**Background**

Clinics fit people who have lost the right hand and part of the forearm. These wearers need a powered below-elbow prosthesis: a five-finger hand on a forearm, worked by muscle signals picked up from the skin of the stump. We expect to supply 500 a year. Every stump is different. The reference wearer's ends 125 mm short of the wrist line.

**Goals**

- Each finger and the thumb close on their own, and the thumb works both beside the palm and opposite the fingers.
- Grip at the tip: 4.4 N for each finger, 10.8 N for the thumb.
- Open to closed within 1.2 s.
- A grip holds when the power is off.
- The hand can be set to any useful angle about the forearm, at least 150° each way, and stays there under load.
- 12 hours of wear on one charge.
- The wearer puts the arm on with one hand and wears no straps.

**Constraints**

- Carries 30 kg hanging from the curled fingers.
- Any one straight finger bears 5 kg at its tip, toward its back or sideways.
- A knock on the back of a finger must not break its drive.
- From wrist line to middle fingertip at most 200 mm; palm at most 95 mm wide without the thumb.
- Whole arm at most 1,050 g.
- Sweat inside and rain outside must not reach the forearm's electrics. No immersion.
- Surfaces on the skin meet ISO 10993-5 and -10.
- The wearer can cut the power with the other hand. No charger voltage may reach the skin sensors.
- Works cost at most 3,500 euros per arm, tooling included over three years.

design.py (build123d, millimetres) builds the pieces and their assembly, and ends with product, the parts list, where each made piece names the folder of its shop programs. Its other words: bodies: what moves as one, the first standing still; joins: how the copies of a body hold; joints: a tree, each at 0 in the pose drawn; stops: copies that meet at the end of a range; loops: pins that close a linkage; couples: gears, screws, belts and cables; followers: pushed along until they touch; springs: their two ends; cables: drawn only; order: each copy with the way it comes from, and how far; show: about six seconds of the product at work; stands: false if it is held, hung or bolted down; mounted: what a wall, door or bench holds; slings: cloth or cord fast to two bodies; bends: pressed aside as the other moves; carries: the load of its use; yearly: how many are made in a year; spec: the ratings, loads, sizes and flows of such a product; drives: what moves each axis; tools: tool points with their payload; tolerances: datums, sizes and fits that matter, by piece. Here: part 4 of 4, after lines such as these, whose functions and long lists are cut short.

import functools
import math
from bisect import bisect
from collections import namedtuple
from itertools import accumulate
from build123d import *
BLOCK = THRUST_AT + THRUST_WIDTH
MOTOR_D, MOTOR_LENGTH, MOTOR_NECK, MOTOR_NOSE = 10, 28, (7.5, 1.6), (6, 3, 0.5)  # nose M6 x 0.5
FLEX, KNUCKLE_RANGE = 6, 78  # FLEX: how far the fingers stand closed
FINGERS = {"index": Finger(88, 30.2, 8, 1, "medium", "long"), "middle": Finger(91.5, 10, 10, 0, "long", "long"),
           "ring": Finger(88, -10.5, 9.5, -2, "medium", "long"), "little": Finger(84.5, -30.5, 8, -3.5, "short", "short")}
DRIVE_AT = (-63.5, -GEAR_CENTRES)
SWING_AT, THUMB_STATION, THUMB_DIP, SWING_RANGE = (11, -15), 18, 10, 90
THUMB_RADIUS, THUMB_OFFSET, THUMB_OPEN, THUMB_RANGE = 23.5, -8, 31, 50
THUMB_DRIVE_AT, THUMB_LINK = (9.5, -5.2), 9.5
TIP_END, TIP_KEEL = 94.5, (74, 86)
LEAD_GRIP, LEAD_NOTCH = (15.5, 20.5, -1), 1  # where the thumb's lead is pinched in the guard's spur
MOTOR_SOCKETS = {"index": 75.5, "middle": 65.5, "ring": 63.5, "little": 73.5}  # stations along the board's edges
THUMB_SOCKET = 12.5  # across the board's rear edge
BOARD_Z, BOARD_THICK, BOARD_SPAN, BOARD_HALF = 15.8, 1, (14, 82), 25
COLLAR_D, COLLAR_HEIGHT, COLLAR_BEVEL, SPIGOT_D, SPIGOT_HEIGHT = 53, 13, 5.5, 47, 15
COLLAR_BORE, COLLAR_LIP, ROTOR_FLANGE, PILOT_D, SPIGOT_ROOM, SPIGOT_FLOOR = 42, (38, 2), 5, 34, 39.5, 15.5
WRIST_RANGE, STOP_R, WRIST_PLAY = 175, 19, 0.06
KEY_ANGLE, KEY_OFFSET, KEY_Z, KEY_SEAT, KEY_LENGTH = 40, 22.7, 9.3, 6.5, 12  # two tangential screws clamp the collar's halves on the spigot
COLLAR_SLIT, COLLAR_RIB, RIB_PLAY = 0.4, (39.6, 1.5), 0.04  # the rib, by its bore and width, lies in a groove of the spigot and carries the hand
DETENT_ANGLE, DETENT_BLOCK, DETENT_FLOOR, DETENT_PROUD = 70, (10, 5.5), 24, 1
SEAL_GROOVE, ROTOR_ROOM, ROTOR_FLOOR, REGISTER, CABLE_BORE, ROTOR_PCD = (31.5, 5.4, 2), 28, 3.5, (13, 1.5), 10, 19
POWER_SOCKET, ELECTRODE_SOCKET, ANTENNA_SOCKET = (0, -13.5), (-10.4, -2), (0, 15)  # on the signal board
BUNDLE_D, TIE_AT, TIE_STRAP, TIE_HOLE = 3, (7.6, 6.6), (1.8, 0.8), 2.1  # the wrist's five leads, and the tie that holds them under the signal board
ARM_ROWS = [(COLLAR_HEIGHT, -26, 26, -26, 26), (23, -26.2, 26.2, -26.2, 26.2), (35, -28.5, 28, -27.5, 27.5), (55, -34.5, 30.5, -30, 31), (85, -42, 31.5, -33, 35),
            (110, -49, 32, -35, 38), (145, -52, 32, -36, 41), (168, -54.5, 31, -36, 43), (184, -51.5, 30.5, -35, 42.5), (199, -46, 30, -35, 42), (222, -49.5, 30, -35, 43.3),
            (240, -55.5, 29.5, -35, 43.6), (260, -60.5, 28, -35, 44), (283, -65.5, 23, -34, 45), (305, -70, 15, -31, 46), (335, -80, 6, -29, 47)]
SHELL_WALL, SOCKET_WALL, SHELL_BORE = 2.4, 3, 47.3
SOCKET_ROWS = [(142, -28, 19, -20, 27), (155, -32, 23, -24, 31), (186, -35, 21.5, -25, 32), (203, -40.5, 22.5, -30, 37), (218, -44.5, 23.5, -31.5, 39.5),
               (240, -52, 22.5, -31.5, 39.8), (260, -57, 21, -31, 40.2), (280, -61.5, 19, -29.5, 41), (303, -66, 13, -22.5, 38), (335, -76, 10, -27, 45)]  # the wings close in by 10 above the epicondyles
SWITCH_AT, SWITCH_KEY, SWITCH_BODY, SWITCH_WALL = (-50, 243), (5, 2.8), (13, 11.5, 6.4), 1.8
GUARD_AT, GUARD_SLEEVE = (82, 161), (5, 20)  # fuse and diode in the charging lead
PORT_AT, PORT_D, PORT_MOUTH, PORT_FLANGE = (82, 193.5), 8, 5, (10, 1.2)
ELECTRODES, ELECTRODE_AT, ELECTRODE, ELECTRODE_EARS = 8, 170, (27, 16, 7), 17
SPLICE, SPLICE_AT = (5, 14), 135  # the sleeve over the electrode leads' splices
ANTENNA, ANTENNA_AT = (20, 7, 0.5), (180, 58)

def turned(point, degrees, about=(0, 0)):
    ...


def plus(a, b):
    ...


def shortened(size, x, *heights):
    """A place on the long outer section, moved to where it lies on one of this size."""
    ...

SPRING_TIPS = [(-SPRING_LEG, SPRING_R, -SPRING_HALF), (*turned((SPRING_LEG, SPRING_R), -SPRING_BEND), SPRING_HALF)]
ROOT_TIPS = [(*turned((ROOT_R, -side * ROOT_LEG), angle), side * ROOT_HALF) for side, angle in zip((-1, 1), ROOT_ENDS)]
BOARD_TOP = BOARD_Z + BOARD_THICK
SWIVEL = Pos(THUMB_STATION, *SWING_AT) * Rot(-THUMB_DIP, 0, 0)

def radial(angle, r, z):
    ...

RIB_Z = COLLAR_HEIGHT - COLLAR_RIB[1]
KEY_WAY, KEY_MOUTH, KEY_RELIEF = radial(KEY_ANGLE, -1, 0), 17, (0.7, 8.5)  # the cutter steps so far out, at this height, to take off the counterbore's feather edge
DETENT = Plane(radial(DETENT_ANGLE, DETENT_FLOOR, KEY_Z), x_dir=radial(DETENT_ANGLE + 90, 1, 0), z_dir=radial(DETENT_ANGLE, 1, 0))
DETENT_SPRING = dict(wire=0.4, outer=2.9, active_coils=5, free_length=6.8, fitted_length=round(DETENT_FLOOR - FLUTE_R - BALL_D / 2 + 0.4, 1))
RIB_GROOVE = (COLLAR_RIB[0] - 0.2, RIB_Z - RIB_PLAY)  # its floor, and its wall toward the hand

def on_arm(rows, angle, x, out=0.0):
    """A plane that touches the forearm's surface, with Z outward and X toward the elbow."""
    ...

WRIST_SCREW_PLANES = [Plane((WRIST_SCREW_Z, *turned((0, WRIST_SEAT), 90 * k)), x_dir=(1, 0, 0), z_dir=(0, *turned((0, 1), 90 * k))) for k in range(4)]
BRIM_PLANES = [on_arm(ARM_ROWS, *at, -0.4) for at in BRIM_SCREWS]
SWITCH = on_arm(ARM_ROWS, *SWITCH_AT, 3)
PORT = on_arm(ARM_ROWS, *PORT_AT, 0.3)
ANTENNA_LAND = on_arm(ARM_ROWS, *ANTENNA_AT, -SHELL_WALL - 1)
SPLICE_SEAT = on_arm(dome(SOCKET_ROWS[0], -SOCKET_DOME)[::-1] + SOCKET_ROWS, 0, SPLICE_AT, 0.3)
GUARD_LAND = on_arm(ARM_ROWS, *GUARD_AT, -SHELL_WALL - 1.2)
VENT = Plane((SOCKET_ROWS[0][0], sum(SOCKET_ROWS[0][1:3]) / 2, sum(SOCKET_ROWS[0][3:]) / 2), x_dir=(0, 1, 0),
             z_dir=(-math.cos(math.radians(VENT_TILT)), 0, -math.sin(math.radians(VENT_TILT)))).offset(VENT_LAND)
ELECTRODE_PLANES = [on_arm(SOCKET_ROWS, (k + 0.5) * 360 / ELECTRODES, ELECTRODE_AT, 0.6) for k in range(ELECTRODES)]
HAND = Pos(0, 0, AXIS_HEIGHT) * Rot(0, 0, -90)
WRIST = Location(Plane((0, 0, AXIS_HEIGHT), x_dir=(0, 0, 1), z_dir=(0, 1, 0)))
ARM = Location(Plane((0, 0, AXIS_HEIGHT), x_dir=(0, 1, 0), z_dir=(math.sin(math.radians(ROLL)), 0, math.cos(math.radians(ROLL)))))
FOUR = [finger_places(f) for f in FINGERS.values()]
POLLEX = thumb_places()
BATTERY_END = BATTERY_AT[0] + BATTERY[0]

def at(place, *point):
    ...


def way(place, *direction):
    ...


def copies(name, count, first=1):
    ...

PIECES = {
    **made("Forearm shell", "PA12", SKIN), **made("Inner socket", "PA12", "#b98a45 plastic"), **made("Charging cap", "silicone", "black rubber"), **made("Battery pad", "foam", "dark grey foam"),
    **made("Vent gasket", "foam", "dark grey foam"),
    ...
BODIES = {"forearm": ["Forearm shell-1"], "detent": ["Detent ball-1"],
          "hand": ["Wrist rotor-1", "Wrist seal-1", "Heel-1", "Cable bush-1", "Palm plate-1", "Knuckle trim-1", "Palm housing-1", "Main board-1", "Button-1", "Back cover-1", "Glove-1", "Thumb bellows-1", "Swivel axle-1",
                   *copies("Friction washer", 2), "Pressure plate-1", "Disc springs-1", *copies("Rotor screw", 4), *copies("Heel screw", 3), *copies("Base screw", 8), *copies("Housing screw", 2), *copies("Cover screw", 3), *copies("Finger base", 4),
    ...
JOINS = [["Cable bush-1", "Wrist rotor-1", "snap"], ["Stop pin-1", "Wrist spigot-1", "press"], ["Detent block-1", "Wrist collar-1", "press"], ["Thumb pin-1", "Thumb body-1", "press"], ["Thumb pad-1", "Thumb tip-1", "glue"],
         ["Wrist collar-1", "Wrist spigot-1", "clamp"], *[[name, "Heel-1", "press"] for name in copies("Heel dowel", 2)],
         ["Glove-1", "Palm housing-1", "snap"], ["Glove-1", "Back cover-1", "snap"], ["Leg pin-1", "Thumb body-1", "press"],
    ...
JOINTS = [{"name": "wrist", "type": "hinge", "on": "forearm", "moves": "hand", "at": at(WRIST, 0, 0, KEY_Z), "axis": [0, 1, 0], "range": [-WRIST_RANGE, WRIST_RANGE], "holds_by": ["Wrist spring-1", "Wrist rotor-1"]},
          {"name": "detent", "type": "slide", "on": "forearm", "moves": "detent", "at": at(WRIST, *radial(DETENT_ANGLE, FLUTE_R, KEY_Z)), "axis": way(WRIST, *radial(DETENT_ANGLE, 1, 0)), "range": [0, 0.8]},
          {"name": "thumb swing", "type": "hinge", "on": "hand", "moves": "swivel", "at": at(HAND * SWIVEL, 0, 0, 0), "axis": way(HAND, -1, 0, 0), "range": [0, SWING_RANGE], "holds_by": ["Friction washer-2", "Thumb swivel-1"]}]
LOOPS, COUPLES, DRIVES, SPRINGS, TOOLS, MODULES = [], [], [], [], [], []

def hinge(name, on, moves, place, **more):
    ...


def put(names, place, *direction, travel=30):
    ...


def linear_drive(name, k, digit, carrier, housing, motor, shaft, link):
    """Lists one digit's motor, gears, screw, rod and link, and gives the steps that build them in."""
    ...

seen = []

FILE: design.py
for k, ((name, finger), digit) in enumerate(zip(FINGERS.items(), FOUR), 1):
    seen += [f"{finger.first.title()} first", f"{finger.outer.title()} outer"]
    a, b = seen.count(seen[-2]), seen.count(seen[-1])
    first, strut, outer, pad = f"{seen[-2]} section-{a}", f"{finger.first.title()} strut-{a}", f"{seen[-1]} section-{b}", f"{finger.outer.title()} finger pad-{b}"
    steps = linear_drive(name, k, digit, "hand", f"Finger base-{k}", f"Finger motor-{k}", f"Finger motor shaft-{k}", f"Drive link-{k}")
    BODIES.update({name: [first, f"Knuckle pin-{k}", f"Crank pin-{k}", f"Joint pivot-{k}", f"Pivot screw-{k}", f"Return spring-{k}", f"Spring sleeve-{k}"],
                   f"{name} tip": [outer, pad, f"Strut pivot-{k}", f"Pivot screw-{k + 4}"], f"{name} strut": [strut]})
    JOINS += [[f"Knuckle pin-{k}", first, "press"], [f"Crank pin-{k}", first, "press"], *[[f"{pin}-{k}", f"Finger base-{k}", "press"] for pin in ("Anchor pin", "Rod stop")], [pad, outer, "glue"]]
    hinge(name, "hand", name, digit.base, range=[-FLEX, KNUCKLE_RANGE - FLEX])
    hinge(f"{name} tip", name, f"{name} tip", digit.joint)
    hinge(f"{name} strut", "hand", f"{name} strut", digit.strut)
    LOOPS += [{"between": [f"{name} link", name], "at": at(digit.crank, 0, 0, 0), "axis": way(digit.base, 0, 0, 1)},  # a pin that the spring holds at its slot's end
              {"between": [f"{name} strut", f"{name} tip"], "at": at(digit.eye, 0, 0, 0), "axis": way(digit.base, 0, 0, 1)}]
    DRIVES.append({"joint": name, "by": [f"Finger motor-{k}", f"Finger motor shaft-{k}"], "rated": 0.66, "peak": 1.09, "speed": KNUCKLE_RANGE})
    SPRINGS.append({"copy": f"Return spring-{k}", "from": [name, at(digit.joint, *SPRING_TIPS[0])], "to": [f"{name} tip", at(digit.joint, *SPRING_TIPS[1])]})
    TOOLS.append({"on": pad, "at": at(digit.outer, *shortened(finger.outer, 42, -13), 0), "payload_kg": 0.45})
    MODULES.append({"group": name, "steps": [
        *steps, put(strut, digit.base, 1, 0, 0), put([f"Anchor pin-{k}", f"Rod stop-{k}"], digit.base, 0, 0, 1), put(first, digit.strut, 1, 0, 0, travel=60), put([f"Knuckle pin-{k}", f"Crank pin-{k}"], digit.base, 0, 0, 1),
        {"group": f"{name} tip", "steps": [{"put": [outer]}, put(pad, digit.outer, -1, -0.2, 0),
                                           {"group": f"{name} spring", "steps": [{"put": [f"Return spring-{k}"]}, put(f"Spring sleeve-{k}", digit.base, 0, 0, 1)]},
                                           put(f"@{name} spring", digit.outer, -1, 0, 0)]}, put(f"@{name} tip", digit.joint, 1, 0, 0),
        put([f"Joint pivot-{k}", f"Strut pivot-{k}"], digit.base, 0, 0, -1), put([f"Pivot screw-{k}", f"Pivot screw-{k + 4}"], digit.base, 0, 0, 1)]})

steps = linear_drive("thumb", 5, POLLEX, "thumb", "Thumb body-1", "Thumb motor-1", "Thumb motor shaft-1", "Thumb link-1")
hinge("thumb", "swivel", "thumb", POLLEX.base, range=[THUMB_OPEN - THUMB_RANGE, THUMB_OPEN])
hinge("thumb tip", "thumb", "thumb tip", POLLEX.joint)
hinge("thumb struts", "swivel", "thumb struts", POLLEX.strut)
LOOPS += [{"between": [body, "thumb tip"], "at": at(POLLEX.eye, 0, 0, 0), "axis": way(POLLEX.base, 0, 0, 1)} for body in ("thumb link", "thumb struts")]
DRIVES.append({"joint": "thumb", "by": ["Thumb motor-1", "Thumb motor shaft-1"], "rated": 1.06, "peak": 1.78, "speed": THUMB_RANGE})
SPRINGS.append({"copy": "Thumb spring-1", "from": ["swivel", at(POLLEX.base, *ROOT_TIPS[0])], "to": ["thumb", at(POLLEX.base, *ROOT_TIPS[1])]})
TOOLS.append({"on": "Thumb pad-1", "at": at(POLLEX.base, TIP_KEEL[1], -6, 0), "payload_kg": 1.1})
MODULES.append({"group": "thumb", "steps": [
    *steps, put("Leg pin-1", POLLEX.base, 0, 0, -1), put("Thumb strut-1", POLLEX.base, 0, 0, 1), put("Thumb strut-2", POLLEX.base, 0, 0, -1),
    {**put("Thumb sleeve-1", POLLEX.base, 1, 0, 0, travel=50), "aside": dict.fromkeys(copies("Thumb strut", 2), way(POLLEX.base, 0, 1, 0))},  # the struts still lie loose
    put("Sleeve screw-1", POLLEX.base, 0, 0, 1), put("Sleeve screw-2", POLLEX.base, 0, 0, -1),
    {"group": "thumb tip", "steps": [{"put": ["Thumb tip-1"]}, put("Thumb pad-1", POLLEX.base, 0, -1, 0)]}, put("@thumb tip", POLLEX.base, 1, 0, 0),
    put(copies("Thumb pivot", 2), POLLEX.base, 0, 0, -1), put(copies("Pivot screw", 2, 9), POLLEX.base, 0, 0, 1)]})

HAND_STEPS = [
    {"put": ["Palm plate-1"]}, *[step for module in MODULES[:4] for step in (module, put("@" + module["group"], HAND, 0, 0, 1, travel=40))], put(copies("Base screw", 8), HAND, 0, 0, -1),
    put("Knuckle trim-1", HAND, 0, 0, 1, travel=40), put(copies("Trim screw", 2), HAND, 0, 0, -1),
    put("Palm housing-1", HAND, 0, 0, -1, travel=60), put(copies("Housing screw", 2), HAND, 0, 0, -1),
    {"group": "heel", "steps": [{"put": ["Heel-1"]}, *[put(name, HAND * SWIVEL, 0, 1, 0) for name in ("Friction washer-1", "Thumb swivel-1", "Friction washer-2", "Pressure plate-1", "Disc springs-1")],
                                put("Swivel axle-1", HAND, 1, 0, 0),
                                {"group": "rotor", "steps": [{"put": ["Wrist rotor-1"]}, put("Wrist seal-1", WRIST, 0, 0, 1)]}, put("@rotor", WRIST, 0, 0, 1),
                                put(copies("Rotor screw", 4), WRIST, 0, 0, 1), put("Cable bush-1", HAND, 1, 0, 0)]},
    put("@heel", HAND, -1, 0, 0, travel=50), put(copies("Heel dowel", 2), HAND, 0, 0, 1, travel=40), put(copies("Heel screw", 3), HAND, 0, 0, 1, travel=40),
    {"group": "thumb spring", "steps": [{"put": ["Thumb spring-1"]}, put("Root sleeve-1", POLLEX.base, 0, 0, 1)]}, put("@thumb spring", POLLEX.base, 1, 0, 0),
    MODULES[4], put("@thumb", POLLEX.base, 1, 0, 0, travel=60), put(["Thumb pin-1", "Thumb pivot-3"], POLLEX.base, 0, 0, -1), put("Pivot screw-11", POLLEX.base, 0, 0, 1, travel=6),
    put("Main board-1", HAND, 0, 0, 1),  # the thumb's lead is laid in the guard's notch, and all five motors and the wrist's leads are plugged in, while the back is open
    put("Button-1", HAND, 0, 0, 1), put("Back cover-1", HAND, 0, 0, 1), put(copies("Cover screw", 3), HAND, 0, 0, -1, travel=50),
    put("Thumb boot-1", POLLEX.base, 0, 1, 0), put("Glove-1", HAND, 0, 0, -1, travel=80), put("Thumb bellows-1", POLLEX.base, 1, 0, 0, travel=110),
    {"group": "spigot", "steps": [{"put": ["Wrist spigot-1"]}, put("Stop pin-1", WRIST, 0, 0, -1),
                                  {"group": "signal board", "steps": [{"put": ["Signal board-1"]}, {"put": ["Lead tie-1"], "in_place": "tied"}]}, put("@signal board", WRIST, 0, 0, 1), put(copies("Board screw", 2), WRIST, 0, 0, 1)]},
    *[put(name, WRIST, 0, 0, 1) for name in ("Wrist shim-1", "Wrist spring-1", "Wrist shim-2", "@spigot")],
    put("Collar cap-1", WRIST, *KEY_WAY),  # a bench press holds the spigot down on the wave spring while the collar's halves slide on
    *[put(names, WRIST, *radial(KEY_ANGLE, 1, 0)) for names in ("Wrist collar-1", copies("Collar screw", 2))],
    *[put(name, WRIST, *radial(DETENT_ANGLE, 1, 0)) for name in ("Detent ball-1", "Detent spring-1", "Detent block-1")]]
SOCKET_STEPS = [{"put": ["Inner socket-1"]}, *[put(f"Brim insert-{k}", ARM * Location(plane), 0, 0, 1) for k, plane in enumerate(BRIM_PLANES, 1)],
                *[put(names, ARM * Location(plane), 0, 0, 1) for k, plane in enumerate(ELECTRODE_PLANES)
                  for names in (copies("Electrode insert", 2, 2 * k + 1), f"Electrode seal-{k + 1}", f"Electrode-{k + 1}", copies("Electrode screw", 2, 2 * k + 1))],
                put("Splice sleeve-1", ARM * Location(SPLICE_SEAT), 0, 0, 1), put("Vent gasket-1", ARM * Location(VENT), 0, 0, 1), {"put": ["Brim seal-1"], "in_place": "wound"}]


def shell_screws(planes, first):
    return [put(f"{name}-{k}", ARM * Location(plane), 0, 0, 1) for k, plane in enumerate(planes, first) for name in ("Washer", "Shell screw")]


ORDER = [{"put": ["Forearm shell-1"]}, put("Power switch-1", ARM * Location(SWITCH), 0, 0, -1, travel=20), put("Antenna-1", ARM * Location(ANTENNA_LAND), -1, 0, -0.1, travel=60),
         {"group": "port", "steps": [{"put": ["Charging socket-1"]}, put("Charging cap-1", ARM * Location(PORT), 0, 0, -1)]}, put("@port", ARM * Location(PORT), 0, 0, 1),
         put("Charge guard-1", ARM * Location(GUARD_LAND), 0, 0, -1, travel=20), put("Battery-1", ARM, 1, 0, 0, travel=260), put("Battery pad-1", ARM, 1, 0, 0, travel=200),
         {"group": "socket", "steps": SOCKET_STEPS}, {"put": ["@socket"], "path": [way(ARM, 20, -2.4, 0), way(ARM, 180, -19.6, 3)]}, *shell_screws(BRIM_PLANES, 5),
         {"group": "hand", "steps": HAND_STEPS}, put("@hand", ARM, -1, 0, 0), *shell_screws(WRIST_SCREW_PLANES, 1)]

# Rails: pack 7.4 V (8.4 charged, 10 A) -> power switch (the only stop; it breaks both poles) -> signal board with its fuse -> wrist leads, 6 A at most -> main board.
# Each board makes its own 3.3 V. Five DRV8837 bridges (1.8 A) drive the motors, held to 1 A; each motor's lead of six twisted cores also carries its encoder.
# A move ends when its encoder has stood still for 0.1 s, or after 1.5 s, whatever the current: five stalled motors on a low pack draw only 0.8 A each.
# At switch-on each digit opens at 0.3 A until it meets its stop, which is its encoder's zero.
# The main board reads the pack through a divider: under 6.8 V it sounds the buzzer, and under 6.5 V it will only open, as the screws hold a grip without current.
# The eight electrodes take 3.3 V from the signal board and reach its analogue inputs through 100 ohms and ESD clamps; its commands go to the main board over the wrist's serial lead.
# The switch gives the pack either to the hand or to the charging socket: with the hand on, the socket is dead, and with it off, no pole of a charger reaches electrodes or spigot.
# The charging lead has a 2.5 A fuse, and a diode that keeps the pack's voltage off the socket's contacts; it ends the charge 0.2 V early. The plugs in the spigot are filled with silicone grease.
CABLES = []


def lead(d, colour, *points):
    """A cable through points (body, frame, place, direction)."""
    CABLES.append({"d": d, "finish": f"{colour} rubber", "through": [[body, at(frame, *place), way(frame, *direction)] for body, frame, place, direction in points]})


PLUG_Z, MOTOR_END = BOARD_TOP + 0.9, DRIVE_AT[0] + BLOCK + MOTOR_LENGTH
for (name, finger), digit in zip(FINGERS.items(), FOUR):
    x, side = MOTOR_SOCKETS[name], math.copysign(1, finger.across)
    start, end = ("hand", digit.base, (MOTOR_END, 0, 0), (1, 0, 0)), ("hand", HAND, (x, side * BOARD_HALF, PLUG_Z), (0, -side, 0))
    if abs(finger.across) < BOARD_HALF:
        lead(1.2, "black", start, ("hand", digit.base, (MOTOR_END + 4.5, 0, -4.5 * side), (0, 0, -side)), ("hand", HAND, (x, side * BOARD_HALF, PLUG_Z - 10), (0, side, 0)),
             ("hand", HAND, (x, side * (BOARD_HALF + 5), PLUG_Z - 5), (0, 0, 1)), end)
    else:
        lead(1.2, "black", start, ("hand", HAND, (x - 7, side * 32, 14.5), (1, 0, 0.5)), end)
lead(1.2, "black", ("thumb", POLLEX.base, (THUMB_DRIVE_AT[0] + BLOCK + MOTOR_LENGTH - 2, 6.9, 5), (-1, 0, 0)), ("thumb", POLLEX.base, (28, 7.2, 5), (-1, 0.1, 0)),
     ("thumb", POLLEX.base, (16, 9.9, 3.5), (-1, 0.2, -0.2)), ("thumb", POLLEX.base, (0, 10.6, 0), (-1, -0.1, 0)), ("thumb", POLLEX.base, (-7.6, 4, 0), (-0.2, -1, 0)),
     ("swivel", HAND * SWIVEL, (-7.4, 19, -7), (-0.1, -1, 0.3)), ("swivel", HAND * SWIVEL, (-8.2, 6.6, -2.2), (0, -0.6, 0.8)),
     # it crosses the swing 7 from its axis, which draws in 11 of the 30 that the loop behind the guard holds
     ("hand", HAND, (9.8, 19.8, -8), (0, 0.3, 1)), ("hand", HAND, (9, 20.5, 4.5), (0, 0, 1)), ("hand", HAND, (12.2, 24.5, 9.7), (0.8, 1, 0)), ("hand", HAND, (15.5, 28.5, 4.5), (0, 0, -1)),
     ("hand", HAND, plus(LEAD_GRIP, (0, 2, 0)), (0, -1, 0)), ("hand", HAND, plus(LEAD_GRIP, (0, -2, 0)), (0, -1, 0)), ("hand", HAND, (12, THUMB_SOCKET, 4), (-0.5, -0.2, 1)),
     ("hand", HAND, (9.8, THUMB_SOCKET, 13), (0, 0, 1)), ("hand", HAND, (BOARD_SPAN[0], THUMB_SOCKET, PLUG_Z), (1, 0, 0)))
# Through the wrist each of the plugs' four power contacts has its own fine-stranded AWG 24 lead, 3 A at most. Between tie and grommet a loop of 48 takes up the wrist's turn.
TIE_Z = SPIGOT_FLOOR - BUNDLE_D / 2
WRIST_LOOP = [("forearm", (*TIE_AT, TIE_Z), (1, 0, 0)), ("forearm", radial(0, 11.2, TIE_Z - 0.6), (-0.1, -1, -0.1)), ("forearm", radial(-60, 10.8, TIE_Z - 1.2), radial(-150, 1, 0)),
              ("forearm", radial(-120, 10, TIE_Z - 1.6), radial(145, 1, -0.05)), ("forearm", radial(-165, 7, TIE_Z - 2.6), radial(45, 1, -0.2)),
              ("hand", (0, 0, ROTOR_FLOOR + 1), (0, 0, -1)), ("hand", (0, 0, 0), (0, 0, -1))]
for k, colour in enumerate(("red", "red", "grey", "black", "black"), -2):
    under, bundle = Vector(0, 0, -1), []
    for body, centre, direction in WRIST_LOOP:
        under = Vector(direction).cross(under).cross(Vector(direction)).normalized()
        bundle.append((body, WRIST * Location(Plane(centre, x_dir=under, z_dir=direction)), radial(-72 * k, (BUNDLE_D - 1.1) / 2, 0), (0, 0, 1)))
    lead(1.1, colour, ("forearm", WRIST, (1.5 * k, 3, 14.3), (0.3, 1, 0)), *bundle,
         ("hand", HAND, (8.6, -1.3 * k, 7), (0, 0, 1)), ("hand", HAND, (8.6, -1.4 * k, 12), (0, 0, 1)), ("hand", HAND, (BOARD_SPAN[0] + 0.5, -1.5 * k, BOARD_TOP + 1), (1, 0, 0)))


def in_arm(*points):
    return [("forearm", ARM, place, direction) for place, direction in points]


def on_socket(angle, x, out, forward=-1):
    plane = on_arm(SOCKET_ROWS, angle, x, out)
    return tuple(plane.origin), tuple(plane.x_dir * forward)


def service_loop(r, z, start, sweep, socket, plug):
    """Slack behind the spigot, so that the hand is plugged in 60 off the shell; then down into a socket of the signal board, whose plug stands so high."""
    count, floor = round(abs(sweep) / 60), SPIGOT_FLOOR + BOARD_THICK
    angles = [start + sweep * k / count for k in range(count + 1)]
    return [*[("forearm", WRIST, radial(a, r, z), radial(a + math.copysign(90, sweep), 1, 0)) for a in angles], *[("forearm", WRIST, (*socket, floor + h), (0, 0, -1)) for h in (plug, 0.5)]]


def to_switch(angle, forward):
    return [on_socket(angle + aside, x, out, forward) for x, aside, out in ((141, 19, 5.5), (156, 2, 5.1), (180, 0, 5.1), (202, 0, 1.8), (222, 0, 1.3))][::forward]


def switch_tag(across, forward):
    return "forearm", ARM * Location(SWITCH), (-SWITCH_BODY[0] / 2, across, 1 - SWITCH_WALL - SWITCH_BODY[2]), (forward, 0, 0)


lead(1.5, "red", *in_arm(((BATTERY_END, 10.5, 7.5), (1, 0, 1)), ((126, 8.7, 23), (1, 0, 0.6)), *to_switch(-48, 1)), switch_tag(2.2, 1))
lead(1.5, "black", *in_arm(((BATTERY_END, 12.5, 6), (1, 0, 1)), ((126, 10.5, 23), (1, 0, 0.6)), *to_switch(-53, 1)), switch_tag(4.4, 1))
lead(1.5, "red", switch_tag(0, -1), *in_arm(*to_switch(-43, -1), ((100, 8, 20), (-1, 0, -0.1)), ((50, 14, 14.5), (-1, 0, 0))), *service_loop(18.5, 40.5, 20, 205, plus(POWER_SOCKET, (1.5, 0)), 14))
lead(1.5, "black", switch_tag(-2.2, -1), *in_arm(*to_switch(-38, -1), ((100, 5.5, 20), (-1, 0, -0.1)), ((50, 11.5, 14), (-1, 0, 0))), *service_loop(16.5, 40.5, 32, 180, plus(POWER_SOCKET, (-1.5, 0)), 14))
for side, colour in ((-1, "red"), (1, "black")):
    ends = [("forearm", ARM * Location(GUARD_LAND), (end * GUARD_SLEEVE[1] / 2, 0.7 * side, -GUARD_SLEEVE[0] / 2), (-1, 0, 0)) for end in (1, -1)]
    lead(1.1, colour, ("forearm", ARM * Location(PORT), (-PORT_D / 2, 0.7 * side, -4.2), (-1, 0, -0.3)), ends[0])
    lead(1.1, colour, ends[1], *[("forearm", ARM * Location(on_arm(ARM_ROWS, angle, 144.5 + 0.7 * side, -SHELL_WALL - 2)), (0, 0, 0), (0, 1, 0)) for angle in (68, 30, -10)],
         *in_arm(*to_switch(-33 + 1.3 * side, 1)[1:]), switch_tag(-4.4 - 0.7 * side, 1))
lead(1.1, "black", ("forearm", ARM * Location(ANTENNA_LAND), (-ANTENNA[0] / 2, 0, -1), (-1, 0, -0.2)), *service_loop(22, 30.5, 245, 165, ANTENNA_SOCKET, 6))
# In the sleeve the electrodes' eight supply cores are spliced to one, and so are their grounds: ten cores go on, one to each contact of the plug.
lead(3, "grey", ("forearm", ARM * Location(SPLICE_SEAT), (-SPLICE[1] / 2, 0, SPLICE[0] / 2), (-1, 0, 0)), *in_arm(((100, -8, 19), (-1, -0.1, 0)), ((48, -13, 16.5), (-1, 0, 0))),
     *service_loop(21, 35, 30, -150, ELECTRODE_SOCKET, 5))
for k, plane in enumerate(ELECTRODE_PLANES):
    angle = ((k + 0.5) * 360 / ELECTRODES + 180) % 360 - 180
    side, rank = math.copysign(1, angle), int(abs(angle) // 45)
    hoop = [on_arm(SOCKET_ROWS, angle - side * (25 + 45 * i), 146, 1.3 + 1.2 * (rank - 1)) for i in range(rank)]
    lead(1.1, "grey", ("forearm", ARM * Location(plane), (-ELECTRODE[0] / 2, 4.5 * side, 2.1), (-1, 0, 0.25)), *[("forearm", ARM * Location(spot), (0, 0, 0), (0, side, 0)) for spot in hoop],
         ("forearm", ARM * Location(SPLICE_SEAT), (SPLICE[1] / 2, *plus((0, SPLICE[0] / 2), turned((0, -1.5), -angle))), (-1, 0, 0)))


def rib_faces(z, side=1):
    """The two flanks of the collar's rib, or of its groove, are held so close that they can't use up the rib's play."""
    return {"features": [{"at": list(radial(KEY_ANGLE, side * (COLLAR_RIB[0] + COLLAR_BORE) / 4, face)), "place": RIB_PLAY / 2} for face in (z, COLLAR_HEIGHT)]}


product = {
    "name": "Myoelectric forearm prosthesis with five-motor hand", "yearly": 500, "pieces": PIECES, "bodies": BODIES, "joins": JOINS, "joints": JOINTS, "loops": LOOPS, "couples": COUPLES,
    "stops": [*[{"joint": "wrist", "at": end, "between": ["Wrist rotor-1", "Stop pin-1"]} for end in (-WRIST_RANGE, WRIST_RANGE)],
              {"joint": "thumb swing", "at": 0, "between": ["Thumb swivel-1", "Palm plate-1"]}, {"joint": "thumb swing", "at": SWING_RANGE, "between": ["Thumb swivel-1", "Heel-1"]}],
    "followers": [{"joint": "detent", "between": ["Detent ball-1", "Wrist rotor-1"], "toward": -1}],
    "springs": SPRINGS + [{"copy": "Detent spring-1", "from": ["forearm", at(WRIST * Location(DETENT), 0, 0, 0)], "to": ["detent", at(WRIST * Location(DETENT), 0, 0, -DETENT_SPRING["fitted_length"])]}],
    "bends": [["Glove-1", "Thumb boot-1"], ["Thumb boot-1", "Thumb swivel-1"]],
    "slings": [["Thumb bellows-1", "hand", "thumb"]],
    "tolerances": {"Wrist spigot": rib_faces(RIB_GROOVE[1]), "Wrist collar": rib_faces(RIB_Z), "Collar cap": rib_faces(RIB_Z, -1)},
    "drives": DRIVES, "tools": TOOLS, "cables": CABLES, "order": ORDER,
    "show": [{"move": {**dict.fromkeys(FINGERS, 68), "thumb": 8}, "seconds": 1}, {"move": {**dict.fromkeys(FINGERS, -FLEX), "thumb": -15}, "seconds": 1},
             {"move": {"thumb swing": 52, "wrist": -90}, "seconds": 1}, {"move": {"index": 38, "middle": 38, "thumb": 6}, "seconds": 1},
             {"move": {"index": 0, "middle": 66, "ring": 68, "little": 68, "thumb": -15}, "seconds": 1},
             {"move": {**dict.fromkeys(FINGERS, 0), "thumb": 0, "thumb swing": 0, "wrist": 0}, "seconds": 1}],
    "stands": False, "mounted": ["Inner socket-1"],  # worn on the stump
    "carries": [{"on": ["Medium first section-1", "Long first section-1", "Medium first section-2", "Short first section-1"], "newtons": 294, "way": [0, -1, 0]}],  # 30 kg, with the arm hanging
    "spec": {"grams": 920, "volts": 7.4, "watts": 43,
             "loads": [{"on": "Long outer section-2", "newtons": 49, "way": [0, 0, 1], "at": TOOLS[1]["at"]},  # 5 kg on one straight finger: on the longest, on the same sideways, and on the furthest from the wrist's axis
                       {"on": "Long outer section-2", "newtons": 49, "way": [-1, 0, 0], "at": TOOLS[1]["at"]},
                       {"on": "Short outer section-1", "newtons": 49, "way": [0, 0, 1], "at": TOOLS[3]["at"]}]},
}
